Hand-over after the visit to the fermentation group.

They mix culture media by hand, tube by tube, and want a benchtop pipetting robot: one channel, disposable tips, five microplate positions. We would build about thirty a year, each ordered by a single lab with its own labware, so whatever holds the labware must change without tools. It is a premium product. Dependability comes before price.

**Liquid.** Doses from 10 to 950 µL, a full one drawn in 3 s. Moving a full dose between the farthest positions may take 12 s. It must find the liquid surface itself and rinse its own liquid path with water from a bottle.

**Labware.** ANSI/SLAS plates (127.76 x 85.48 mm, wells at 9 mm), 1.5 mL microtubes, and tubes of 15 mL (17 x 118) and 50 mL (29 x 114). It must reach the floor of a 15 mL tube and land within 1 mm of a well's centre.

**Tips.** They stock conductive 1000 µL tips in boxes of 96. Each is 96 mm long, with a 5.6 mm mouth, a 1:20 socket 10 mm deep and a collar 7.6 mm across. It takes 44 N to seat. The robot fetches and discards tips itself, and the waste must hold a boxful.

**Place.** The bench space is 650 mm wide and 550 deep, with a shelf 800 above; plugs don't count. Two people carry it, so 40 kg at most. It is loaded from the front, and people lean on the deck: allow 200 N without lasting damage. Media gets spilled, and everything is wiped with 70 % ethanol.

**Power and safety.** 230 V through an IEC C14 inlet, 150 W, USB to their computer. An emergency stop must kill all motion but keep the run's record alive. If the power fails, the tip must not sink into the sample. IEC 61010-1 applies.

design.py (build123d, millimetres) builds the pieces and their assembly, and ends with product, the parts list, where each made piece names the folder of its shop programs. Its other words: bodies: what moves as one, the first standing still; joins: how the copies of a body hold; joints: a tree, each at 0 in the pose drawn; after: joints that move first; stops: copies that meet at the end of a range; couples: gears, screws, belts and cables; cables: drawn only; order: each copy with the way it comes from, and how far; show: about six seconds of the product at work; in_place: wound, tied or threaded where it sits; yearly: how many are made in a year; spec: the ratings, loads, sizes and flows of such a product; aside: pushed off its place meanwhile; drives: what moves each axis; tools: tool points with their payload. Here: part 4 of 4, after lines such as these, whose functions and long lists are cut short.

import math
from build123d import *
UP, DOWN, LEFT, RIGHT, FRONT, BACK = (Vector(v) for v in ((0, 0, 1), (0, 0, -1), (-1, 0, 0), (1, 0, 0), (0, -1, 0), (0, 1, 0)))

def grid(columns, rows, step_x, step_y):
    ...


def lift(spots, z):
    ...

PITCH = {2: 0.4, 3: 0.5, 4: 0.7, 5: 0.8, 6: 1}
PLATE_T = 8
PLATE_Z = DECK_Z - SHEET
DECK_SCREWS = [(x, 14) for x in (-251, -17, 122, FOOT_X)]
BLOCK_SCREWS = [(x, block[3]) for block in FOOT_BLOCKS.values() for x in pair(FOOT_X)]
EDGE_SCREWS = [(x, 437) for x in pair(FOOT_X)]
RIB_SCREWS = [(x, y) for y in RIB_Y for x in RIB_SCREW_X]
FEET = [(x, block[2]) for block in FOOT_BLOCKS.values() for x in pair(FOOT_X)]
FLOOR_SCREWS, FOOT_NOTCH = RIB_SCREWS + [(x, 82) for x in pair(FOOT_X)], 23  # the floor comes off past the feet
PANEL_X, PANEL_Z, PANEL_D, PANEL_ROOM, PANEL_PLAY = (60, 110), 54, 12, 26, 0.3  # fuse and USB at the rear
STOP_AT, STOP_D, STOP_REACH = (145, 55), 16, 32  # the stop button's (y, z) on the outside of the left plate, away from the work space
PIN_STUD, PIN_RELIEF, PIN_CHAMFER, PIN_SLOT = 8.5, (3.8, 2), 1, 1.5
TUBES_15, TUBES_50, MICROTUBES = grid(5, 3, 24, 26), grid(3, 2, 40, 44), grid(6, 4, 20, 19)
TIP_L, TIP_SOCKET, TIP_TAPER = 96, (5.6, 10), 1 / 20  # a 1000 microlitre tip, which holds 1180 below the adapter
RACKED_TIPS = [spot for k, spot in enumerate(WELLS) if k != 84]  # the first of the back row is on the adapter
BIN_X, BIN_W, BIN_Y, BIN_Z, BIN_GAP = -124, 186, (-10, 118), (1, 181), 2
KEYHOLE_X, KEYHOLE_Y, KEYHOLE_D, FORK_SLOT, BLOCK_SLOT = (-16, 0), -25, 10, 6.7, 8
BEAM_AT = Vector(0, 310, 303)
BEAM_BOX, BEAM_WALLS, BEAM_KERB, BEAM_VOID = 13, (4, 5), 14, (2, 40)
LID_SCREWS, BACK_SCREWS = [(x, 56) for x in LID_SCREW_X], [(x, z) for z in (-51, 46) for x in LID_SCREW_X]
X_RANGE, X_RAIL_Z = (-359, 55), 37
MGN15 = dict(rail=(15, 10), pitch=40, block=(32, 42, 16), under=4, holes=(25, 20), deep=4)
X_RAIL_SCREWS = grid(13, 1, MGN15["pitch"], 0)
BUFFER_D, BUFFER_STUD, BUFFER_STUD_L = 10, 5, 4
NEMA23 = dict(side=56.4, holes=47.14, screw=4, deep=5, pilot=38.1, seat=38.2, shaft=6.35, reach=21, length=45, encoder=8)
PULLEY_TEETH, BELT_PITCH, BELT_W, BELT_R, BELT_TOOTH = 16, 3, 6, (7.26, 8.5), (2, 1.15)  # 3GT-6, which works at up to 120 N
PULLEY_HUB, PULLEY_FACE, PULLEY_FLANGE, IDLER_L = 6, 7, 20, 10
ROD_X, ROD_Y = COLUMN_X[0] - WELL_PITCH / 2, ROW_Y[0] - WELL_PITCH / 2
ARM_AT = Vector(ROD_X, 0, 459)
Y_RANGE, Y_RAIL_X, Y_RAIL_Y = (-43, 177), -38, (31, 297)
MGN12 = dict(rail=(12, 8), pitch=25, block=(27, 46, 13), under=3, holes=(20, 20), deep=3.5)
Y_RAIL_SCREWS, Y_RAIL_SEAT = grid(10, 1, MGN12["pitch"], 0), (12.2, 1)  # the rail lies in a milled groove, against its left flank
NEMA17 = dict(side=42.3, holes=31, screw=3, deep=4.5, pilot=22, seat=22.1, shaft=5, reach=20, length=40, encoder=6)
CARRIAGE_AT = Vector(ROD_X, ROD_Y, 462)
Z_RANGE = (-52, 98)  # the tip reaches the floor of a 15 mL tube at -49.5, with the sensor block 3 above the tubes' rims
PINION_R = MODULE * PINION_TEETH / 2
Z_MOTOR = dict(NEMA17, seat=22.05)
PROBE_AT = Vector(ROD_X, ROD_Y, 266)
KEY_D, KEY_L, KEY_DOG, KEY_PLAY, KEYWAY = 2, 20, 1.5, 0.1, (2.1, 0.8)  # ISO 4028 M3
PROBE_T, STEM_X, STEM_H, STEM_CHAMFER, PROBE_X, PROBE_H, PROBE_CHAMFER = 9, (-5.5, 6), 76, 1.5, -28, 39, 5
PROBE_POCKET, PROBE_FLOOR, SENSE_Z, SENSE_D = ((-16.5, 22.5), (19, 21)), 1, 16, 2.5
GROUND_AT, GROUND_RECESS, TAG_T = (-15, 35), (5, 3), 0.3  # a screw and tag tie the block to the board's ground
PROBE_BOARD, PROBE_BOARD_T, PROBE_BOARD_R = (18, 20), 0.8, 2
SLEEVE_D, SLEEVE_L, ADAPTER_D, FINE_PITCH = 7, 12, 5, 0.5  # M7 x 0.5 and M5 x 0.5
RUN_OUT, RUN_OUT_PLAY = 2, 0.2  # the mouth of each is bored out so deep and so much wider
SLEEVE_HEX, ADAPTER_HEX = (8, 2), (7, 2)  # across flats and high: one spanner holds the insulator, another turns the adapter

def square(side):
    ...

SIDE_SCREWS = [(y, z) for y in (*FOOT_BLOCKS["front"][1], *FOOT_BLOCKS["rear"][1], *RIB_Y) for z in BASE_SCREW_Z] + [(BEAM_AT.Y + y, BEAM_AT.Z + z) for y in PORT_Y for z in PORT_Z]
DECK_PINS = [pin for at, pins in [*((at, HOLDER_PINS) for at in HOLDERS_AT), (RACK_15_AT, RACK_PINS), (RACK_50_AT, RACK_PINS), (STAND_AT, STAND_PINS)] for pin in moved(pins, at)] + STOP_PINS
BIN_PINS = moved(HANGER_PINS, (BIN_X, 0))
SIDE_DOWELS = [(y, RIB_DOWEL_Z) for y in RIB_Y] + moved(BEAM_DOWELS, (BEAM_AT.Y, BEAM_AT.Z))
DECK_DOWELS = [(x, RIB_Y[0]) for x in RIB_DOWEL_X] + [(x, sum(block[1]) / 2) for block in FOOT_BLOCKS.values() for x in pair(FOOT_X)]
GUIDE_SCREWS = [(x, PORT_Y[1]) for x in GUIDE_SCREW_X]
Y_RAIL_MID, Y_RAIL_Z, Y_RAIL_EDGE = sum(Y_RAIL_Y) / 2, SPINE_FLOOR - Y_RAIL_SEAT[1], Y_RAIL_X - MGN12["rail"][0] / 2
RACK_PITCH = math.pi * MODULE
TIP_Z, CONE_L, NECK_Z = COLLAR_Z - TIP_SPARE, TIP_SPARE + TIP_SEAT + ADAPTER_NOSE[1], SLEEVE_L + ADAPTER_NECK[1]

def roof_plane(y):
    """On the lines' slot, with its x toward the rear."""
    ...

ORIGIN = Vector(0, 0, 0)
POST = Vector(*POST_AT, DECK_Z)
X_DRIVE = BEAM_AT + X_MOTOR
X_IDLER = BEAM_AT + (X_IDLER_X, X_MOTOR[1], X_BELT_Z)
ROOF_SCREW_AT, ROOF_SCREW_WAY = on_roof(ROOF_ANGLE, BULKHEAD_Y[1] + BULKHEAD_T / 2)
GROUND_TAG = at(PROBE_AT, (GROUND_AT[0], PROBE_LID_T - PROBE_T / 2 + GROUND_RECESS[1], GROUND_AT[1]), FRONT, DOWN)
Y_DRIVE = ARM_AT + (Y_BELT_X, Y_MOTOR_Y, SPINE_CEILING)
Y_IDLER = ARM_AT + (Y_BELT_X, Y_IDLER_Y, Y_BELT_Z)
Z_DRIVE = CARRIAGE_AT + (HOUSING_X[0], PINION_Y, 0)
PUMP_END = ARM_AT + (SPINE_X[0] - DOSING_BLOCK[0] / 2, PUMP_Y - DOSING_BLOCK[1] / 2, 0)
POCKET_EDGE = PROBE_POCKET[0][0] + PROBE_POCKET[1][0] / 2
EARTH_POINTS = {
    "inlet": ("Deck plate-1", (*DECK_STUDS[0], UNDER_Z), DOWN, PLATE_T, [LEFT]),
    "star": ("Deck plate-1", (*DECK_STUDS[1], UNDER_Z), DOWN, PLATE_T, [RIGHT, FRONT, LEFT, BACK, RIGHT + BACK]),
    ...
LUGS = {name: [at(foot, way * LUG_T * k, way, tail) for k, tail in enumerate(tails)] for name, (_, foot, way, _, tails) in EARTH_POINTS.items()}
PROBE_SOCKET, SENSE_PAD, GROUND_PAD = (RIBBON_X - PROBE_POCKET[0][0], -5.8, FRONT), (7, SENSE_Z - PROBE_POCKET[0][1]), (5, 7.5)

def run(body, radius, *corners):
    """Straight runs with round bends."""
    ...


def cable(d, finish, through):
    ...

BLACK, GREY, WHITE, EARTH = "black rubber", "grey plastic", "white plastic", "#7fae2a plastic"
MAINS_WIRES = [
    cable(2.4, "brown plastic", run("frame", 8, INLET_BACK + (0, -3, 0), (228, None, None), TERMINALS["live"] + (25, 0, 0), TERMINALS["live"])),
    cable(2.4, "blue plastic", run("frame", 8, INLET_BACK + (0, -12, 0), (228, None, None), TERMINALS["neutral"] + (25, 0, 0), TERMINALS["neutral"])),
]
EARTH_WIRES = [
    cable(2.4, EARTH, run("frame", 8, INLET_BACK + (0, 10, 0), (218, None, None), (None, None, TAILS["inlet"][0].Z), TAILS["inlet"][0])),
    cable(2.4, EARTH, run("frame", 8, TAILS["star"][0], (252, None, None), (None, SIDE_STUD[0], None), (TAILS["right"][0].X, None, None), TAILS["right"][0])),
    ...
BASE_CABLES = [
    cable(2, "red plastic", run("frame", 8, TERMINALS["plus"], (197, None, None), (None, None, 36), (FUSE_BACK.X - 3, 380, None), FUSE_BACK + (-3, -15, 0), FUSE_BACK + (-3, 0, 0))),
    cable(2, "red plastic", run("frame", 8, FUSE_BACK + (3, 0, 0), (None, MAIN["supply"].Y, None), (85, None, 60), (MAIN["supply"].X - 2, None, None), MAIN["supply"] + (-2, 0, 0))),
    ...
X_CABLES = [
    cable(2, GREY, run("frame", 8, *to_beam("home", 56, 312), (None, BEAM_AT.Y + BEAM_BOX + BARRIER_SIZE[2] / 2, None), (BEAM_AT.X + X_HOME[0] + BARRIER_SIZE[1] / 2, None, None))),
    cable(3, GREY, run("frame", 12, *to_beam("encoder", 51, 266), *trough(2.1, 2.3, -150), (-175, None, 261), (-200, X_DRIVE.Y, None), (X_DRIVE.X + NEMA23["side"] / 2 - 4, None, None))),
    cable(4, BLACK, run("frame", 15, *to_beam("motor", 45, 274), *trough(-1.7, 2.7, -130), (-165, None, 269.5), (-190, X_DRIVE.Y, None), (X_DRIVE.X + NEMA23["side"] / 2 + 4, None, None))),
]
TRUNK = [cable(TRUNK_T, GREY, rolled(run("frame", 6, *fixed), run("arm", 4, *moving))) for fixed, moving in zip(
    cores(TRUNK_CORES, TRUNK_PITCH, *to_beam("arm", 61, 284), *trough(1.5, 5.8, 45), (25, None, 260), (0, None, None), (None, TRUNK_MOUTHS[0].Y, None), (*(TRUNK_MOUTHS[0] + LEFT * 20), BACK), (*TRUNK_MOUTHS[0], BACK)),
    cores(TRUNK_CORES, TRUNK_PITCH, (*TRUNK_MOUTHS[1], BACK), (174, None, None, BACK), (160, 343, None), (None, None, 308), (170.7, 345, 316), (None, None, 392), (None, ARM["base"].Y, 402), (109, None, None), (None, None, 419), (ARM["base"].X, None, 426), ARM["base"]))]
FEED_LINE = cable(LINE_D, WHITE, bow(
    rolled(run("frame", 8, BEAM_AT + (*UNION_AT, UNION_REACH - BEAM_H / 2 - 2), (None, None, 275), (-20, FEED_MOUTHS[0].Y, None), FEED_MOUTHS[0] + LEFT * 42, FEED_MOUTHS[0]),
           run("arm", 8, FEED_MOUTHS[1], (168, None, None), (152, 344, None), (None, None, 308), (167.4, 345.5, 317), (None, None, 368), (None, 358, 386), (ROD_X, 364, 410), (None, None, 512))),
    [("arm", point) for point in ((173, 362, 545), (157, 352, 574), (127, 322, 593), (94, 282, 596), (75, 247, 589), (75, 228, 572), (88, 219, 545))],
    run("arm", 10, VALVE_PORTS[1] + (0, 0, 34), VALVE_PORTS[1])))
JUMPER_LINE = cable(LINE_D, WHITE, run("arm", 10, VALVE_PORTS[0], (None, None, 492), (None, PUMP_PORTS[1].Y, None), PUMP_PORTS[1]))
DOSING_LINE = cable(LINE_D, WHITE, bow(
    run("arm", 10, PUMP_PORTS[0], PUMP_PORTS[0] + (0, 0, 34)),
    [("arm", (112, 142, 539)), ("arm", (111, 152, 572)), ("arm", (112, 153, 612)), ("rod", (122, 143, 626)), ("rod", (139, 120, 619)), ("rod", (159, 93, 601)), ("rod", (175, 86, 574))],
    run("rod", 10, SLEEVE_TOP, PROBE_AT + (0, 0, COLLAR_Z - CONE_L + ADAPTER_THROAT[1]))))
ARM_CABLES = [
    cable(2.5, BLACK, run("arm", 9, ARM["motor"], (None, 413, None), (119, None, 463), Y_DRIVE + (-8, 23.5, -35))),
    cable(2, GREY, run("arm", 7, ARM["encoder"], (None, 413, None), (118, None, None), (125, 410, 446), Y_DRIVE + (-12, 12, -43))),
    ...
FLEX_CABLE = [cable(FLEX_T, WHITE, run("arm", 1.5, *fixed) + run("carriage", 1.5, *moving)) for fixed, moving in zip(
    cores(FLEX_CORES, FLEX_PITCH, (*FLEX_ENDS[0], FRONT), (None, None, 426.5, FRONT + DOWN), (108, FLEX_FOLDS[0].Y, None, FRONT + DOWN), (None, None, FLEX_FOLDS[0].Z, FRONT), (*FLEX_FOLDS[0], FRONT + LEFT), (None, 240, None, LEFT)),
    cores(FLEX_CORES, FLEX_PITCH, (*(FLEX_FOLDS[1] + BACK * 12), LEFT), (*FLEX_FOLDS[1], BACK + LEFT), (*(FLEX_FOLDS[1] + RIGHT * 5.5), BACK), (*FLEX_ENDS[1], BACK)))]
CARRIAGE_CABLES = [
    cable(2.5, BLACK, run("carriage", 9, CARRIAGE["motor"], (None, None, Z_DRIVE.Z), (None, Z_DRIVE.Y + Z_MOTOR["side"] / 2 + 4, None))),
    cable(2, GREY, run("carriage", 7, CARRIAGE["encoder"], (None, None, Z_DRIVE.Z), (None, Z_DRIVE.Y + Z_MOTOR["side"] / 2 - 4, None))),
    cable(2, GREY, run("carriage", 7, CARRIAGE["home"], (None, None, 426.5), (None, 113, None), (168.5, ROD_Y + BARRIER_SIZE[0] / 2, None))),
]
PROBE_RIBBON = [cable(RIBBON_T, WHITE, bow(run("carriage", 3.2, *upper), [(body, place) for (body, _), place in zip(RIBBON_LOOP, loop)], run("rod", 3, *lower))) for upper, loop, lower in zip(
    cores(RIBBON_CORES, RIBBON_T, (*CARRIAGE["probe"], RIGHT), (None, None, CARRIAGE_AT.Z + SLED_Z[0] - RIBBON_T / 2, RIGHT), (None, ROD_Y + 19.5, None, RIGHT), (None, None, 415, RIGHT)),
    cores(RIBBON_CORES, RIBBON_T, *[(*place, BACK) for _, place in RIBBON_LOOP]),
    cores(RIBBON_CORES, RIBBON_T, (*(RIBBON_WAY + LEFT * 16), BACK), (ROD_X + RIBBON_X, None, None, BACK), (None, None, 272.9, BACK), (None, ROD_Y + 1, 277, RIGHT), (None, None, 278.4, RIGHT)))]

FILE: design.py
PROBE_PADS = [PROBE_AT + (PROBE_POCKET[0][0] + x, PROBE_T / 2 - PROBE_FLOOR - PROBE_BOARD_T, PROBE_POCKET[0][1] + z) for x, z in (SENSE_PAD, GROUND_PAD)]
PROBE_WIRES = [
    cable(0.5, WHITE, run("rod", 1.6, PROBE_PADS[0], (None, ROD_Y, None), (ROD_X + POCKET_EDGE, None, None))),
    cable(0.5, BLACK, run("rod", 1.6, PROBE_PADS[1], (None, GROUND_TAG.position.Y - TAG_T, None), (GROUND_TAG * Pos(3.5, 1, TAG_T)).position)),
]


def copies(name, count):
    return [f"{name}-{k + 1}" for k in range(len(count) if isinstance(count, list) else count)]


def made(name, material, finish, **more):
    return {name: {"folder": name.lower().replace(" ", "_"), "material": material, "finish": finish, **more}}


def bought(names, what, finish="stainless steel", **more):
    return {name: {"bought": what, "finish": finish, **more} for name in names.split(", ")}


def thread(size, mouth, way, depth, male=False, pitch=None):
    return {"male": male, "d": size, "pitch": pitch or PITCH[size], "from": Vector(mouth), "to": Vector(mouth) - way * depth}


def motor_threads(kind):
    return [thread(kind["screw"], spot, UP, kind["deep"]) for spot in lift(square(kind["holes"]), 0)]


def block_threads(kind):
    return [thread(3, spot, UP, kind["deep"]) for spot in lift(grid(2, 2, *kind["holes"][::-1]), kind["block"][2])]


def put(names, way=UP, travel=30, **more):
    return {"put": names.split(", ") if isinstance(names, str) else names, "from": way, "travel": travel, **more}


def group(name, *steps):
    return {"group": name, "steps": list(steps)}


ALUMINIUM, EXTRUDED, BENT_ALUMINIUM, STAINLESS, ACETAL = "aluminium 6061-T6", "aluminium 6063-T6", "aluminium 5052-H32", "stainless steel 304", "acetal (POM)"
BLUE, CLEAR_PLASTIC = "#4aa5e6 paint", "#e6ebf0 plastic"
PIN_THREAD = [thread(5, (0, 0, -PIN_RELIEF[1]), UP, PIN_STUD - PIN_RELIEF[1], True)]
PULLEY_THREAD = [thread(3, (8, 0, PULLEY_HUB / 2), RIGHT, 4.5)]
BUFFER_THREAD = [thread(BUFFER_STUD, (0, 0, 0), UP, BUFFER_STUD_L, True)]
PANEL_THREAD = [thread(PANEL_D, (0, 0, 0), UP, 14, True, 1)]
BELT_TRAVEL = PULLEY_TEETH * BELT_PITCH / 360
# No latch ties the axes together: the controller raises the tip above the labware before it travels, and lowers it fully only
# where there is room
RAISED, OVER_BIN = {"Z": 80}, {"X": BIN_X + 40 - ROD_X}
SIDE_SCREW_NAMES = copies("Side screw", 2 * len(SIDE_SCREWS))
ROD_COPIES = ["Z rod-1", "Sensor block-1", "Probe board-1", "Sense contact-1", "Ribbon grommet-1", "Sensor lid-1", "Insulator-1", "Tip adapter-1", "Tip-1",
              "Bend sleeve-1", "Gland seal-1", "Ground tag-1", "Ground screw-1", *copies("Stem screw", 2), *copies("Sensor lid screw", 2)]
BLOCK_NAMES = copies("Front block", 2) + copies("Rear block", 2)
SIDE_DOWEL_NAMES, DECK_DOWEL_NAMES = copies("Side dowel", 2 * len(SIDE_DOWELS)), copies("Deck dowel", DECK_DOWELS)
FLEX_PAD_NAMES = ["Flex pad-1", "Ribbon pad-1", "Flex pad-2"]
TUBE_NAMES = copies("Tube 15", TUBES_15)
CAPPED_TUBES = [name for name, (x, _) in zip(TUBE_NAMES, TUBES_15) if x > 0]
STUD_NAMES = {name: f"Earth stud-{k + 1}" for k, name in enumerate(EARTH_POINTS)}
LUG_NAMES = [name for name, places in LUGS.items() for _ in places]


def earthing(name):
    """The steps that fit an earth stud with its lugs, washer and nut."""
    way, number = EARTH_POINTS[name][2], list(EARTH_POINTS).index(name) + 1
    stack = [f"Earth lug-{k + 1}" for k, owner in enumerate(LUG_NAMES) if owner == name] + [f"Lock washer-{number}", f"Earth nut-{number}"]
    return [put(STUD_NAMES[name], -way, 20), *(put(copy, way, 18) for copy in stack)]


product = {
    "name": "Benchtop pipetting robot",
    "yearly": 30,
    "pieces": {
        **made("Deck plate", ALUMINIUM, "aluminium", threads=[thread(5, spot, UP, PLATE_T) for spot in lift(DECK_PINS + BIN_PINS, PLATE_Z)]),
        **made("Deck skin", STAINLESS, "stainless steel"),
        **made("Cross rib", ALUMINIUM, "aluminium"),
        **made("Rear rib", ALUMINIUM, "aluminium"),
        **made("Front block", ALUMINIUM, "aluminium"),
        **made("Rear block", ALUMINIUM, "aluminium"),
        **made("Left plate", ALUMINIUM, "aluminium"),
        **made("Right plate", ALUMINIUM, "aluminium"),
        **made("Floor", "galvanised steel DX51D", "zinc steel"),
        **made("Deck pin", "stainless steel 303", "stainless steel", threads=PIN_THREAD),
        **made("Bin pin", "stainless steel 303", "stainless steel", threads=PIN_THREAD),
        **made("Beam", EXTRUDED, "aluminium"),
        **made("Tie bar", ALUMINIUM, "aluminium"),
        **made("Beam lid", BENT_ALUMINIUM, "aluminium"),
        **made("Beam back", BENT_ALUMINIUM, "aluminium"),
        **made("Motor bracket", ALUMINIUM, "aluminium"),
        **made("Idler block", ALUMINIUM, "aluminium"),
        **made("X carriage", ALUMINIUM, "aluminium"),
        **made("Cable strap", STAINLESS, "stainless steel"),
        **made("Trunk clamp", ALUMINIUM, "aluminium"),
        **made("Flex clamp", ALUMINIUM, "aluminium"),
        **made("Belt jaw", ALUMINIUM, "aluminium"),
        **made("Arm foot", ALUMINIUM, "aluminium"),
        **made("Spine", EXTRUDED, "aluminium"),
        **made("Front bulkhead", ALUMINIUM, "aluminium"),
        **made("Rear bulkhead", ALUMINIUM, "aluminium"),
        **made("Idler plate", STAINLESS, "stainless steel"),
        **made("Arm shell", BENT_ALUMINIUM, BLUE),
        **made("Arm nose", BENT_ALUMINIUM, BLUE),
        **made("Side cover", BENT_ALUMINIUM, BLUE),
        **made("Y carriage", ALUMINIUM, "aluminium"),
        **made("Z housing", ALUMINIUM, "aluminium"),
        **made("Belt arm", ALUMINIUM, "aluminium"),
        **made("Z bush", "phosphor bronze", "bronze"),
        **made("Pinion", "case-hardening steel 16MnCr5", "blackened steel"),
        **made("Z rod", "stainless steel 420", "stainless steel"),
        **made("Sensor block", ALUMINIUM, "aluminium", threads=[thread(SLEEVE_D, (0, 0, RUN_OUT), DOWN, SLEEVE_L + 1 - RUN_OUT, False, FINE_PITCH)]),
        **made("Sensor lid", BENT_ALUMINIUM, "aluminium"),
        **made("Insulator", ACETAL, "black plastic", threads=[thread(SLEEVE_D, (0, 0, SLEEVE_L), UP, SLEEVE_L - 1, True, FINE_PITCH), thread(ADAPTER_D, (0, 0, SLEEVE_L), UP, SLEEVE_L + SLEEVE_HEX[1] - RUN_OUT, False, FINE_PITCH)]),
        **made("Tip adapter", "stainless steel 316", "stainless steel", threads=[thread(ADAPTER_D, (0, 0, SLEEVE_L + SLEEVE_HEX[1]), UP, SLEEVE_L + SLEEVE_HEX[1] - 1, True, FINE_PITCH)]),
        **made("Bin wrap", STAINLESS, "stainless steel"),
        **made("Bin front", STAINLESS, "stainless steel"),
        **made("Bin hanger", STAINLESS, "stainless steel"),
        **made("Stripper post", STAINLESS, "stainless steel"),
        **made("Stripper block", ALUMINIUM, "aluminium"),
        **made("Stripper fork", STAINLESS, "stainless steel"),
        **made("Plate holder", ACETAL, "white plastic"),
        **made("Microtube rack", ALUMINIUM, "aluminium"),
        **made("Rack 15", ALUMINIUM, "black anodised aluminium"),
        **made("Rack 50", ALUMINIUM, "black anodised aluminium"),
        **made("Tip stand", ALUMINIUM, "aluminium"),
        **made("Main board", "FR4", "green plastic"),
        **made("Arm board", "FR4", "green plastic"),
        **made("Carriage board", "FR4", "green plastic"),
        **made("Probe board", "FR4", "green plastic"),
        **made("Stop well", ALUMINIUM, "#f2c200 paint"),
        **made("Loop guide", BENT_ALUMINIUM, "aluminium"),

        **bought("X motor", "NEMA 23 stepper motor 24 V 1.5 A 0.7 N m with encoder", "black paint", grams=570, threads=motor_threads(NEMA23)),
        **bought("X motor shaft", "NEMA 23 stepper motor 24 V 1.5 A 0.7 N m with encoder", grams=14),
        **bought("Y motor", "NEMA 17 stepper motor 24 V 1.2 A 0.4 N m with encoder", "black paint", grams=290, threads=motor_threads(NEMA17)),
        **bought("Y motor shaft", "NEMA 17 stepper motor 24 V 1.2 A 0.4 N m with encoder", grams=8),
        **bought("Z motor", "NEMA 17 stepper motor 24 V 1 A 0.42 N m with magnet encoder", "black paint", grams=285, threads=motor_threads(Z_MOTOR)),
        **bought("Z motor shaft", "NEMA 17 stepper motor 24 V 1 A 0.42 N m with magnet encoder", grams=8),
        **bought("Pump", "micro annular gear pump, 12 microlitres a turn, with 24 V 5 W motor and encoder", grams=77),
        **bought("Pump rotor", "micro annular gear pump, 12 microlitres a turn, with 24 V 5 W motor and encoder", grams=3),
        **bought("Valve", "2/2 solenoid isolation valve 24 V 2 W, PEEK", "#c9b48a plastic", grams=25),
        **bought("X rail", "MGN15 linear guide rail", grams=560),
        **bought("X block", "MGN15C linear guide block, preloaded", grams=60, threads=block_threads(MGN15)),
        **bought("Y rail", "MGN12 linear guide rail, tapped M4 from below", grams=175, threads=[thread(4, spot, DOWN, MGN12["rail"][1]) for spot in lift(Y_RAIL_SCREWS, 0)]),
        **bought("Y block", "MGN12H linear guide block, preloaded", grams=54, threads=block_threads(MGN12)),
        **bought("X pulley", "3GT timing pulley, 16 teeth, bore 6.35", "aluminium", grams=7, threads=PULLEY_THREAD),
        **bought("Y pulley", "3GT timing pulley, 16 teeth, bore 5", "aluminium", grams=7, threads=PULLEY_THREAD),
        **bought("Idler", "3GT idler pulley, 16 teeth, on ball bearings", "aluminium", grams=5),
        **bought("Idler sleeve", "3GT idler pulley, 16 teeth, on ball bearings", grams=2),
        # Each belt is an open length whose ends meet under its jaw; it is drawn closed and without its teeth
        **bought("X belt", "3GT-6 timing belt, polyurethane with steel cords, cut to 1023", "black rubber", material="TPU", grams=15),
        **bought("Y belt", "3GT-6 timing belt, polyurethane with steel cords, cut to 771", "black rubber", material="TPU", grams=11),
        **bought("X buffer", "steel stop pin 10 x 15 with rubber sleeve and M5 stud", "black rubber", grams=5, threads=BUFFER_THREAD),
        **bought("Y buffer", "steel stop pin 10 x 10 with rubber sleeve and M5 stud", "black rubber", grams=4, threads=BUFFER_THREAD),
        **bought("Z buffer", "self-adhesive NBR washer 13 x 8 x 1.5", "black rubber", material="rubber NBR", grams=0.15),
        **bought("X barrier, Y barrier, Z barrier", "slotted light barrier 5 V, gap 12", "black plastic", grams=3),
        **bought("Supply", "enclosed power supply 100-240 V to 24 V 150 W, with terminal cover", "aluminium", grams=480),
        **bought("Mains inlet", "IEC 60320 C14 snap-in inlet 250 V 10 A with switch and 3.15 A fuse", "black plastic", material="PA6", grams=35),
        **bought("Inlet boot", "insulating boot for a C14 inlet module", "black rubber", material="rubber", grams=10),
        **bought("Stop button", "emergency stop switch M16, mushroom 29, turn to release, two normally closed contacts, 24 V 1 A, IP65", "#c0281e plastic", grams=25, threads=[thread(STOP_D, (0, 0, 0), UP, 12, True, 1)]),
        **bought("Stop nut", "panel nut M16 x 1, 19 across flats", "brass", grams=3, threads=[thread(STOP_D, (0, 0, 4), UP, 4, False, 1)]),
        **bought("Fuse holder", "M12 panel fuse holder 5 x 20 with 4 A fuse", "black plastic", grams=8, threads=PANEL_THREAD),
        **bought("USB socket", "M12 panel socket for USB", grams=14, threads=PANEL_THREAD),
        **bought("Liquid union", "M12 bulkhead union 1/4-28, PEEK", "#c9b48a plastic", grams=4, threads=PANEL_THREAD),
        **bought("Loom clip, Deck clip", "self-adhesive flat cable clip 24", "white plastic", material="PA6", grams=2),
        **bought("Beam clip", "self-adhesive cable clip 8", "white plastic", material="PA6", grams=0.5),
        **bought("Deck seal", "self-adhesive closed-cell silicone sponge strip 9.5 x 1.5, cut to 444", "grey rubber", material="foam", grams=2),
        **bought("Foot", "levelling foot M6 x 26, rubber sole", "black rubber", grams=16, threads=[thread(6, (0, 0, 42), UP, 26, True)]),
        **bought("Grommet", "rubber cable grommet 8 x 4", "black rubber", material="rubber", grams=0.3),
        **bought("Line grommet", "slit rubber grommet 12 x 8", "black rubber", material="rubber", grams=0.4),
        **bought("Front strip", "rubber T strip for a slot of 4.5, cut to 72", "black rubber", material="rubber", grams=1.5),
        **bought("Rear strip", "rubber T strip for a slot of 4.5, cut to 208", "black rubber", material="rubber", grams=4),
        **bought("Loom grommet", "slit sealing grommet for five cables, 25 x 7", "black rubber", material="rubber", grams=3),
        **bought("Ribbon grommet", "slit silicone grommet for flat cable, 7.5 x 3.5, with a lip", "white rubber", material="silicone", grams=0.1),
        **bought("Bend sleeve", "silicone tube 2.4 x 4.2, cut to 18", "white rubber", material="silicone", grams=0.2),

        **bought("Gland seal", "FKM tube 2.4 x 4.8, cut to 4", "black rubber", material="rubber FKM", grams=0.1),
        # Liners and pads are drawn as they are squeezed
        **bought("Trunk liner", "self-adhesive rubber strip 1.6 thick, cut to 13 x 10.4", "black rubber", material="rubber", grams=0.3),
        **bought("Flex pad, Ribbon pad", "self-adhesive foam pad 9 x 9 x 3", "grey rubber", material="foam", grams=0.1),
        **bought("Ground tag", "solder tag M2", "brass", material="brass C260", grams=0.03),
        **bought("Sense contact", "spring contact pin in a barbed PTFE bush 2.6, with solder cup", "brass", grams=0.05),
        **bought("Lock washer", "DIN 6798 A toothed lock washer M4", grams=0.1),
        **bought("Earth lug", "ring terminal M4", "brass", material="copper", grams=0.3),
        **bought("Main board spacer, Arm board spacer, Carriage board spacer", "nylon spacer M3, 6 x 3", "white plastic", material="PA6", grams=0.1),
        **bought("Rod key", "ISO 4028 set screw M3 x 20 with dog point", grams=1, threads=[thread(3, (0, 0, 0), UP, KEY_L - KEY_DOG, True)]),

        **bought("Tip", "conductive pipette tip, 1000 microlitres", "black plastic", material="PP", grams=0.8),
        **bought("Racked tip", "conductive pipette tip, 1000 microlitres", "black plastic", material="PP", grams=0.8, prop=True),
        **bought("Tip tray", "tray for 96 pipette tips", "#cdd6e8 plastic", material="PP", grams=25, prop=True),
        **bought("Tube 15", "conical tube 15 mL", CLEAR_PLASTIC, material="PP", grams=5, prop=True),
        **bought("Tube cap", "cap for conical tube 15 mL", "#1683e0 plastic", material="HDPE", grams=1.2, prop=True),
        **bought("Tube 50", "conical tube 50 mL", CLEAR_PLASTIC, material="PP", grams=10, prop=True),
        **bought("Microtube", "microtube 1.5 mL with lid", CLEAR_PLASTIC, material="PP", grams=1, prop=True),
        **bought("Well plate", "96 deep-well microplate, 2 mL", "#f0f0f0 plastic", material="PP", grams=110, prop=True),

        # Set screws, stop pins, idler and jaw screws and all screws that travel go in with medium threadlocker, which is no join here
        **bought("Side screw", "flanged button head socket screw M6 x 16, ISO 7380-2", material=STAINLESS, grams=5.5, threads=[thread(6, ORIGIN, UP, 16, True)]),
        **bought("Block screw", "flanged button head socket screw M5 x 20, ISO 7380-2", material=STAINLESS, grams=4.3, threads=[thread(5, ORIGIN, UP, 20, True)]),
        **bought("Deck screw", "flanged button head socket screw M5 x 8, ISO 7380-2", material=STAINLESS, grams=2.5, threads=[thread(5, ORIGIN, UP, 8, True)]),
        **bought("Post screw", "ISO7380 M5x12"),
        **bought("Floor screw", "ISO7380 M4x10"),
        **bought("Idler plate screw, Main board screw, Carriage board screw, Fork screw, Trunk clamp screw, Flex clamp screw, Stop screw", "ISO7380 M3x10"),
        **bought("Edge screw, Side cover screw, Supply screw, Arm board screw", "ISO7380 M3x8"),
        **bought("Lid screw, Back screw, Strap screw, Shell screw, Guide screw", "ISO7380 M3x6"),
        **bought("Neck screw", "ISO4762 M5x20"),
        **bought("Idler block screw, X idler screw", "ISO4762 M4x20"),
        **bought("Housing screw", "ISO4762 M4x16"),
        **bought("Y idler screw", "ISO4762 M4x14"),
        **bought("Bracket screw, X motor screw, Y rail screw", "ISO4762 M4x10"),
        **bought("Z motor screw", "ISO4762 M3x22"),
        **bought("Dosing screw, Corner screw", "ISO4762 M3x16"),
        **bought("Bulkhead screw, Belt arm screw", "ISO4762 M3x12"),
        **bought("X rail screw, Jaw screw", "ISO4762 M3x10"),
        **bought("X block screw, Y block screw, Y motor screw, X barrier screw, Y barrier screw, Z barrier screw", "ISO4762 M3x8"),
        **bought("Sensor lid screw, Ground screw", "ISO4762 M2x5"),
        **bought("Spine screw", "ISO10642 M5x16"),
        **bought("Rib screw", "ISO10642 M4x16"),
        **bought("Stripper screw", "ISO10642 M3x12"),
        **bought("Pulley screw", "ISO4026 M3x5"),
        **bought("Pinion screw, Stem screw", "ISO4026 M3x3"),
        **bought("Flag pin", "ISO2338 4x20"),
        **bought("Neck dowel, Spine dowel", "ISO2338 4x12"),
        **bought("Side dowel, Deck dowel", "ISO2338 4x10"),
        **bought("Housing dowel", "ISO2338 2.5x10"),
        **bought("Panel nut", "ISO4035 M12x1"),
        **bought("Foot nut", "ISO4032 M6"),
        **bought("Earth nut", "ISO4032 M4"),
        **bought("Key nut", "ISO4032 M3"),
        **bought("Earth stud", "STUD M4x16"),
    },
    "bodies": {
        "frame": [],
        "arm": ["X carriage-1", "Flag pin-1", "Cable strap-1", "Belt jaw-1", "Jaw screw-1", "Jaw screw-2", "Arm foot-1", "Spine-1", "Front bulkhead-1", "Rear bulkhead-1", "Arm shell-1", "Arm nose-1", "Side cover-1",
                "Trunk clamp-2", "Trunk liner-2", "Trunk clamp screw-3", "Trunk clamp screw-4", "Flex clamp-1", "Flex clamp screw-1", "Front strip-1", "Rear strip-1",
                "Y rail-1", "Grommet-1", "Flex pad-1", "Y barrier-1", "Y motor-1", "Idler plate-1", "Idler sleeve-2", "Y idler screw-1", "Y belt-1", "Pump-1", "Valve-1", "Arm board-1",
                *copies("X block", 2), *copies("X block screw", 8), *copies("Strap screw", 2), *copies("Line grommet", 2), *copies("Neck screw", 4), *copies("Neck dowel", 2), *copies("Spine screw", 4), *copies("Spine dowel", 2),
                *copies("Bulkhead screw", 8), *copies("Shell screw", 5), *copies("Side cover screw", 4), *copies("Y rail screw", Y_RAIL_SCREWS), *copies("Y buffer", 2), *copies("Y barrier screw", 2),
                *copies("Y motor screw", 4), *copies("Idler plate screw", 2), *copies("Dosing screw", 4), *copies("Arm board spacer", 4), *copies("Arm board screw", 4)],
        "carriage": ["Y block-1", "Y carriage-1", "Z housing-1", "Z buffer-1", "Rod key-1", "Key nut-1", "Z motor-1", "Z barrier-1", "Belt arm-1", "Belt jaw-2", "Jaw screw-3", "Jaw screw-4", "Carriage board-1", "Flex pad-2",
                     "Flex clamp-2", "Flex clamp-3", "Ribbon pad-1", "Flex clamp screw-2", "Corner screw-1",
                     *copies("Y block screw", 4), *copies("Housing screw", 2), *copies("Housing dowel", 2), *copies("Z bush", 2), *copies("Z motor screw", 4), *copies("Z barrier screw", 2),
                     *copies("Belt arm screw", 2), *copies("Carriage board spacer", 4), *copies("Carriage board screw", 3)],
        "rod": ROD_COPIES,
        "X rotor": ["X motor shaft-1", "X pulley-1", "Pulley screw-1"],
        "X idler": ["Idler-1"],
        "Y rotor": ["Y motor shaft-1", "Y pulley-1", "Pulley screw-2"],
        "Y idler": ["Idler-2"],
        "Z rotor": ["Z motor shaft-1", "Pinion-1", "Pinion screw-1"],
        "pump rotor": ["Pump rotor-1"],
    },
    "joins": [
        # TIG seams on the bin and round the nose; the hanger is spot welded
        ["Bin front-1", "Bin wrap-1", "weld"], ["Bin hanger-1", "Bin wrap-1", "weld"], ["Arm nose-1", "Arm shell-1", "weld"],
        *[[STUD_NAMES[name], point[0], "press"] for name, point in EARTH_POINTS.items()],
        *[[name, owner, "press"] for name, owner in zip(SIDE_DOWEL_NAMES, 2 * ["Cross rib-1", "Rear rib-1", "Beam-1", "Beam-1"])],
        *[[name, owner, "press"] for name, owner in zip(DECK_DOWEL_NAMES, ["Cross rib-1", "Cross rib-1", *BLOCK_NAMES])],
        *[[name, "X carriage-1", "press"] for name in ["Flag pin-1", *copies("Neck dowel", 2)]],
        *[[name, "Spine-1", "press"] for name in copies("Spine dowel", 2)],
        *[[name, "Y carriage-1", "press"] for name in copies("Housing dowel", 2)],
        *[[name, "Z housing-1", "press"] for name in copies("Z bush", 2)],
        ["Grommet-1", "Spine-1", "press"], ["Sense contact-1", "Sensor block-1", "press"], ["Bend sleeve-1", "Z rod-1", "press"], ["Inlet boot-1", "Mains inlet-1", "press"],
        *[[name, "Arm shell-1", "press"] for name in [*copies("Line grommet", 2), "Front strip-1", "Rear strip-1"]],
        ["Tip-1", "Tip adapter-1", "press"],
        ["Mains inlet-1", "Right plate-1", "snap"],
        # Clips, seals, liners, pads and the Z buffer are self-adhesive, and the probe board lies on insulating double-sided tape
        ["Probe board-1", "Sensor block-1", "glue"], ["Z buffer-1", "Z bush-1", "glue"], ["Deck seal-1", "Left plate-1", "glue"], ["Deck seal-2", "Right plate-1", "glue"],
        *[[name, clamp, "glue"] for name, clamp in zip(copies("Trunk liner", 2), copies("Trunk clamp", 2))],
        *[[name, clamp, "glue"] for name, clamp in zip(FLEX_PAD_NAMES, copies("Flex clamp", 3))],
        *[[name, "Beam-1", "glue"] for name in copies("Beam clip", 3)],
        *[[name, "Right plate-1", "glue"] for name in copies("Loom clip", 2)],
        *[[name, "Deck plate-1", "glue"] for name in copies("Deck clip", 2)],
        # Bin, holders, racks and stand lift off the deck pins that locate them.
        *[[name, "Deck skin-1", "rests"] for name in ("Bin hanger-1", "Plate holder-1", "Plate holder-2", "Rack 15-1", "Rack 50-1", "Tip stand-1")],
        ["Well plate-1", "Plate holder-1", "rests"], ["Microtube rack-1", "Plate holder-2", "rests"], ["Tip tray-1", "Tip stand-1", "rests"],
        *[[name, "Microtube rack-1", "rests"] for name in copies("Microtube", MICROTUBES)],
        *[[name, "Rack 15-1", "rests"] for name in TUBE_NAMES],
        *[[cap, name, "rests"] for cap, name in zip(copies("Tube cap", CAPPED_TUBES), CAPPED_TUBES)],  # they are screw caps
        *[[name, "Rack 50-1", "rests"] for name in copies("Tube 50", TUBES_50)],
        *[[name, "Tip tray-1", "rests"] for name in copies("Racked tip", RACKED_TIPS)],
    ],
    "joints": [
        {"name": "X", "type": "slide", "on": "frame", "moves": "arm", "at": BEAM_AT + (ROD_X, BEAM_BOX + 5, X_RAIL_Z), "axis": RIGHT, "range": X_RANGE, "after": RAISED},
        {"name": "Y", "type": "slide", "on": "arm", "moves": "carriage", "at": ARM_AT + (Y_RAIL_X, ROD_Y, Y_RAIL_Z + 4), "axis": BACK, "range": Y_RANGE, "after": RAISED},
        {"name": "Z", "type": "slide", "on": "carriage", "moves": "rod", "at": CARRIAGE_AT, "axis": UP, "range": Z_RANGE, "after": OVER_BIN},
        {"name": "pump", "type": "hinge", "on": "arm", "moves": "pump rotor", "at": PUMP_END, "axis": BACK},
        {"name": "X rotor", "type": "hinge", "on": "frame", "moves": "X rotor", "at": X_DRIVE, "axis": UP},
        {"name": "X idler", "type": "hinge", "on": "frame", "moves": "X idler", "at": X_IDLER, "axis": UP},
        {"name": "Y rotor", "type": "hinge", "on": "arm", "moves": "Y rotor", "at": Y_DRIVE, "axis": UP},
        {"name": "Y idler", "type": "hinge", "on": "arm", "moves": "Y idler", "at": Y_IDLER, "axis": UP},
        {"name": "Z rotor", "type": "hinge", "on": "carriage", "moves": "Z rotor", "at": Z_DRIVE, "axis": RIGHT},
    ],
    "stops": [
        {"joint": "X", "at": X_RANGE[0], "between": ["X block-1", "X buffer-1"]},
        {"joint": "X", "at": X_RANGE[1], "between": ["X block-2", "X buffer-2"]},
        {"joint": "Y", "at": Y_RANGE[0], "between": ["Y block-1", "Y buffer-1"]},
        {"joint": "Y", "at": Y_RANGE[1], "between": ["Y block-1", "Y buffer-2"]},
        {"joint": "Z", "at": Z_RANGE[0], "between": ["Z rod-1", "Rod key-1"]},
        {"joint": "Z", "at": Z_RANGE[1], "between": ["Sensor block-1", "Z buffer-1"]},
    ],
    "couples": [
        {"follows": "X rotor", "drive": "X", "ratio": 1 / BELT_TRAVEL, "between": ["X pulley-1", "Belt jaw-1"], "belt": "X belt-1"},
        {"follows": "X idler", "drive": "X rotor", "between": ["Idler-1", "X pulley-1"], "belt": "X belt-1"},
        {"follows": "Y rotor", "drive": "Y", "ratio": 1 / BELT_TRAVEL, "between": ["Y pulley-1", "Belt jaw-2"], "belt": "Y belt-1"},
        {"follows": "Y idler", "drive": "Y rotor", "between": ["Idler-2", "Y pulley-1"], "belt": "Y belt-1"},
        {"follows": "Z rotor", "drive": "Z", "ratio": -math.degrees(1 / PINION_R), "between": ["Pinion-1", "Z rod-1"]},
    ],
    # In microsteps a motor gives its catalogue torque times the chopping current over 1.414 times its rated current: X 0.49 N m at 1.5 A,
    #   Y 0.33 at 1.4 A, Z 0.42 at 1.4 A. At radii of 7.64, 7.64 and 5 that is 65, 43 and 83 N. The peaks are what friction and detent leave
    #   at low speed; Z seats a tip at 10 mm/s with 1.5 times the 44 N that this may take.
    "drives": [
        {"joint": "X", "by": ["X motor-1", "X motor shaft-1"], "rated": 37, "peak": 56, "speed": 400},
        {"joint": "Y", "by": ["Y motor-1", "Y motor shaft-1"], "rated": 18, "peak": 37, "speed": 400},
        {"joint": "Z", "by": ["Z motor-1", "Z motor shaft-1"], "rated": 50, "peak": 68, "speed": 250},
        {"joint": "pump", "by": ["Pump-1", "Pump rotor-1"], "rated": 0.004, "peak": 0.008, "speed": 15000},
    ],
    "tools": [{"on": "Tip-1", "at": PROBE_AT + (0, 0, TIP_Z - TIP_L), "payload_kg": 0.001}],
    # Rails: mains 100-240 V through the inlet's switch and 3.15 A fuse; 24 V 6.5 A from the supply, through a 4 A fuse in the rear panel.
    #   On the main board it parts into 24 V 3.5 A for the motors, through a transistor and the stop relay, and 24 V 0.3 A behind a resettable 0.5 A fuse,
    #   which the stop button leaves on, and from which the main, arm and carriage boards each make 5 V (1 A at most) for logic and sensors.
    # Main board: X motor (DRV8825, 1.5 A), X encoder and X barrier by X_CABLES; stop button and USB by BASE_CABLES. Either of the button's
    #   two contacts cuts the motors' rail alone: one breaks the coil of the relay, which holds itself, the other the transistor's gate.
    #   Only a reset from the controller brings the rail back: the relay closes without current, then the transistor ramps up at 2.5 A.
    # Arm board, fed by TRUNK with both rails and RS-485, which the main board biases: Y motor (DRV8825, 1.4 A), Y encoder, Y barrier,
    #   pump (24 V 0.2 A, with its encoder) and valve (24 V 0.1 A) by ARM_CABLES.
    # Carriage board, fed by FLEX_CABLE with both rails and RS-485, the motor's on two cores behind a 1.5 A fuse: Z motor (DRV8825, 1.4 A),
    #   Z encoder and Z barrier by CARRIAGE_CABLES; the probe board (5 V) by PROBE_RIBBON. PROBE_WIRES lead from there to the spring contact
    #   on the insulated tip adapter, and to the sensor block, which is so grounded and shields it.
    # No axis has a brake; without power the Z motor's detent torque, 3.7 N at the rack, holds the rod's 0.75 N.
    "cables": [*MAINS_WIRES, *EARTH_WIRES, *BASE_CABLES, *X_CABLES, *TRUNK, FEED_LINE, JUMPER_LINE, DOSING_LINE, *ARM_CABLES, *FLEX_CABLE, *CARRIAGE_CABLES, *PROBE_RIBBON, *PROBE_WIRES],
    "order": [
        put("Deck plate-1"),
        *earthing("inlet"),
        *earthing("star"),
        put(copies("Deck clip", 2), DOWN),
        group("cross rib", put("Cross rib-1"), put(DECK_DOWEL_NAMES[:2])),
        put("@cross rib", DOWN),
        put("Rear rib-1", DOWN),
        put(copies("Rib screw", RIB_SCREWS)),
        put("Deck skin-1", RIGHT, 560),
        put(copies("Deck screw", DECK_SCREWS) + copies("Edge screw", EDGE_SCREWS)),
        *[step for name, dowel_name in zip(BLOCK_NAMES, DECK_DOWEL_NAMES[2:]) for step in (group(name.lower(), put(name), put(dowel_name)), put(f"@{name.lower()}", DOWN, 70))],
        put(copies("Block screw", BLOCK_SCREWS)),
        put(copies("Deck pin", DECK_PINS) + copies("Bin pin", BIN_PINS)),
        put(SIDE_DOWEL_NAMES[:2], LEFT),
        put(SIDE_DOWEL_NAMES[4:6], RIGHT),
        put("Fuse holder-1, USB socket-1", BACK, 40),
        put(copies("Panel nut", 2), FRONT, 40),
        put("Supply-1", DOWN, 70),
        put(copies("Supply screw", 2), DOWN, 70),
        put(copies("Main board spacer", 4), DOWN, 70),
        put("Main board-1", DOWN, 70),
        put(copies("Main board screw", 4), DOWN, 70),
        put("Loom grommet-1", RIGHT),
        *[group(f"trunk clamp {k}", put(f"Trunk clamp-{k}"), put(f"Trunk liner-{k}", way)) for k, way in ((1, DOWN), (2, UP))],
        group("X carriage", put("X carriage-1"), put(["Flag pin-1", *copies("Neck dowel", 2)], FRONT), put(copies("X block", 2), FRONT), put(copies("X block screw", 8), BACK),
              put("@trunk clamp 2", DOWN), put(copies("Trunk clamp screw", 4)[2:], DOWN), put("Cable strap-1", BACK), put(copies("Strap screw", 2), BACK)),
        group("X drive", put("Motor bracket-1"), put("X motor-1, X motor shaft-1", DOWN), put(copies("X motor screw", 4)), put("X pulley-1"), put("Pulley screw-1", RIGHT)),
        group("beam", put("Beam-1"), *earthing("beam"), put(SIDE_DOWEL_NAMES[2:4], LEFT), put(SIDE_DOWEL_NAMES[6:], RIGHT), put(copies("Beam clip", 3)), put("Liquid union-1", DOWN), put("Panel nut-3"),
              put("X rail-1", BACK, 70), put(copies("X rail screw", X_RAIL_SCREWS), BACK, 70), put("X barrier-1", BACK, 70), put(copies("X barrier screw", 2), BACK, 70),
              put("@X carriage", RIGHT, 190), put(copies("X buffer", 2), BACK, 70), put("@X drive", BACK, 70), put(copies("Bracket screw", 2), BACK, 70),
              put("@trunk clamp 1", UP, 130), put(copies("Trunk clamp screw", 2), UP, 130),
              {"put": ["Loop guide-1"], "path": [[0, 0, 4], [0, 50, 0]]}, put(copies("Guide screw", GUIDE_SCREWS), UP, 130)),
        group("tie bar", put("Tie bar-1"), put("Idler block-1", DOWN), put(copies("Idler block screw", 2)), put("Idler-1, Idler sleeve-1", DOWN), put("X idler screw-1", DOWN)),
        group("left side", put("Left plate-1"), *earthing("left"), put("Deck seal-1", RIGHT),
              put("Stop well-1", RIGHT), put(copies("Stop screw", 2), LEFT), put("Stop button-1", LEFT, 45), put("Stop nut-1", RIGHT, 40)),
        put("@left side", LEFT, 50),
        put("@beam", RIGHT),
        put(SIDE_SCREW_NAMES[:len(SIDE_SCREWS) - 1], LEFT),
        put("@tie bar", BACK, 50),
        put([SIDE_SCREW_NAMES[len(SIDE_SCREWS) - 1]], LEFT),
        group("right side", put("Right plate-1"), *earthing("right"), put("Deck seal-2", LEFT)),
        put("@right side", RIGHT),
        put(SIDE_SCREW_NAMES[len(SIDE_SCREWS):], RIGHT),
        put("Mains inlet-1", RIGHT, 40),
        {"put": ["Inlet boot-1"], "path": [[-24, 0, 0], [0, 0, -60]]},
        put(copies("Loom clip", 2), LEFT),
        {"put": ["X belt-1"], "in_place": "threaded"},
        {"put": ["Belt jaw-1"], "path": [[0, 1, 0], [0, 0, 120]]},
        put("Jaw screw-1, Jaw screw-2", BACK, 50),
        put(copies("Foot nut", FEET), DOWN),
        put(copies("Foot", FEET), DOWN, 45),
        group("floor", put("Floor-1"), *earthing("floor")),
        put("@floor", DOWN, 50),
        put(copies("Floor screw", FLOOR_SCREWS), DOWN),
        group("Z motor", put("Z motor-1, Z motor shaft-1"), put("Pinion-1", RIGHT), put("Pinion screw-1", FRONT)),
        *[group(f"flex clamp {k}", put(f"Flex clamp-{k}"), put(name, way)) for k, name, way in zip((1, 2, 3), FLEX_PAD_NAMES, (DOWN, UP, DOWN))],
        group("Z unit", put("Z housing-1"), put("Z bush-1", DOWN), put("Z bush-2"), put("Z buffer-1", DOWN), put("Z rod-1", UP, 180), put("Rod key-1", FRONT), put("Key nut-1", FRONT), put("@Z motor", LEFT), put(copies("Z motor screw", 4), RIGHT)),
        group("carriage", put("Y carriage-1"), put(copies("Housing dowel", 2)), put("Y block-1", DOWN), put(copies("Y block screw", 4)), put("Z barrier-1", RIGHT), put(copies("Z barrier screw", 2), RIGHT),
              put("@Z unit", UP, 135), put(copies("Housing screw", 2), DOWN), put(copies("Carriage board spacer", 4)), put("Carriage board-1"), put(copies("Carriage board screw", 3)),
              put("@flex clamp 2", DOWN), put("Flex clamp screw-2", DOWN), put("@flex clamp 3"), put("Corner screw-1")),
        group("Y motor", put("Y motor-1, Y motor shaft-1"), put("Y pulley-1"), put("Pulley screw-2", BACK)),
        group("front bulkhead", put("Front bulkhead-1"), put("Y barrier-1", BACK), put(copies("Y barrier screw", 2), BACK)),
        group("arm", put("Spine-1"), put("Grommet-1", LEFT), put(copies("Spine dowel", 2), DOWN), {"put": ["Y rail-1"], "path": [[0, 0, 3], [30, 0, 0]]}, put(copies("Y rail screw", Y_RAIL_SCREWS), DOWN), put("Arm foot-1", DOWN), put(copies("Spine screw", 4), UP, 100),
              put("@carriage", FRONT, 180), {"put": copies("Y buffer", 2), "path": [[0, 0, 6], [40, 0, 0]]},
              {"put": ["@flex clamp 1"], "path": [[0, 0, 10], [50, 0, 0]]}, put("Flex clamp screw-1", UP, 90),
              {"put": ["@Y motor"], "path": [[0, 0, -21], [60, 0, 0]]}, put(copies("Y motor screw", 4)),
              put("Idler plate-1"), put(copies("Idler plate screw", 2)), put("Idler-2, Idler sleeve-2"), put("Y idler screw-1"), {"put": ["Y belt-1"], "in_place": "threaded"},
              put("Belt arm-1"), put(copies("Belt arm screw", 2)), put("Belt jaw-2"), put("Jaw screw-3, Jaw screw-4", LEFT),
              put("Pump-1, Pump rotor-1", LEFT), put("Valve-1", LEFT), put(copies("Dosing screw", 4), LEFT),
              put(copies("Arm board spacer", 4), LEFT), put("Arm board-1", LEFT), put(copies("Arm board screw", 4), LEFT),
              put("@front bulkhead", FRONT), put(copies("Bulkhead screw", 4), FRONT), put("Rear bulkhead-1", BACK), put(copies("Bulkhead screw", 8)[4:], BACK)),
        put("Beam lid-1", BACK, 50),
        put(copies("Lid screw", LID_SCREWS), BACK),
        {"put": ["@arm"], "path": [[0, -10, 0], [0, 0, 120]]},
        put(copies("Neck screw", 4), BACK, 50),
        group("probe", put("Sensor block-1"), put("Sense contact-1", RIGHT), put("Gland seal-1", DOWN), put("Insulator-1", DOWN), put("Tip adapter-1", DOWN),
              put("Probe board-1", FRONT), put("Ground tag-1", FRONT), put("Ground screw-1", FRONT), put("Ribbon grommet-1", FRONT), put("Sensor lid-1", FRONT), put(copies("Sensor lid screw", 2), FRONT)),
        put("@probe", DOWN, 40),
        put(copies("Stem screw", 2), RIGHT),
        put("Bend sleeve-1"),
        {"put": ["Tip-1"], "path": [[0, 0, -15], [0, -120, 0]]},
        {"put": ["Side cover-1"], "path": [[45, 0, 0], [0, 0, 200]]},
        put(copies("Side cover screw", 2), FRONT),
        put(copies("Side cover screw", 4)[2:], BACK),
        group("shell", put("Arm shell-1"), put("Arm nose-1", FRONT)),
        put("@shell", FRONT, 445),
        put(copies("Shell screw", 4), LEFT),
        put("Shell screw-5", ROOF_SCREW_WAY),
        put([*copies("Line grommet", 2), "Front strip-1", "Rear strip-1"], roof_plane(0).z_dir),
        {"put": ["Beam back-1"], "path": [[0, 4, 0], [0, 0, -60], [0, 80, 0]]},
        put(copies("Back screw", BACK_SCREWS), BACK),
        put("Stripper post-1"),
        put(copies("Post screw", 2)),
        group("bin", put("Bin wrap-1"), put("Bin front-1", FRONT, 130), put("Bin hanger-1", BACK)),
        {"put": ["@bin"], "path": [[0, 0, 10], [0, -150, 0]]},
        group("stripper", put("Stripper block-1"), put("Stripper fork-1", DOWN), put(copies("Fork screw", 2), DOWN)),
        put("@stripper"),
        put(copies("Stripper screw", 2)),
        put("Plate holder-1, Plate holder-2, Rack 15-1, Rack 50-1, Tip stand-1", UP, 12),
        # The rod is run up while the plate goes in
        {"put": ["Well plate-1"], "path": [[0, 0, 10], [0, -150, 0]], "aside": {name: [0, 0, 15 * RACK_PITCH] for name in ROD_COPIES}},
        put("Microtube rack-1"),
        put(copies("Microtube", MICROTUBES), UP, 45),
        {"put": TUBE_NAMES, "path": [[0, 0, 125], [-160, 0, 0]]},
        put(copies("Tube 50", TUBES_50), UP, 125),
        put(copies("Tube cap", CAPPED_TUBES), UP, 15),
        put("Tip tray-1"),
        put(copies("Racked tip", RACKED_TIPS), UP, 80),
    ],
    "show": [
        {"move": {"Z": 80}, "seconds": 0.35},
        {"move": {"X": -19.5, "Y": 95}, "seconds": 0.35},
        {"move": {"Z": -47}, "seconds": 0.55},
        {"move": {"pump": -1440}, "seconds": 0.3},
        {"move": {"Z": 80}, "seconds": 0.55},
        {"move": {"X": 36, "Y": -27}, "seconds": 0.35},
        {"move": {"Z": -25}, "seconds": 0.45},
        {"move": {"pump": 0}, "seconds": 0.3},
        {"move": {"Z": 80}, "seconds": 0.45},
        {"move": {"X": POST.X + KEYHOLE_X[1] - ROD_X, "Y": POST.Y + KEYHOLE_Y - ROD_Y}, "seconds": 0.95},
        {"move": {"Z": -43}, "seconds": 0.5},
        {"move": {"X": POST.X + KEYHOLE_X[0] - ROD_X}, "seconds": 0.15},
        {"move": {"X": POST.X + KEYHOLE_X[1] - ROD_X}, "seconds": 0.15},
        {"move": {"Z": 80}, "seconds": 0.5},
        {"move": {"X": 0, "Y": 0}, "seconds": 0.85},
        {"move": {"Z": 0}, "seconds": 0.35},
    ],
    "spec": {"size": [566, 460, None], "grams": 33500, "volts": 230, "watts": 150, "loads": [{"on": "Tip adapter-1", "newtons": 44, "way": UP}]},
}
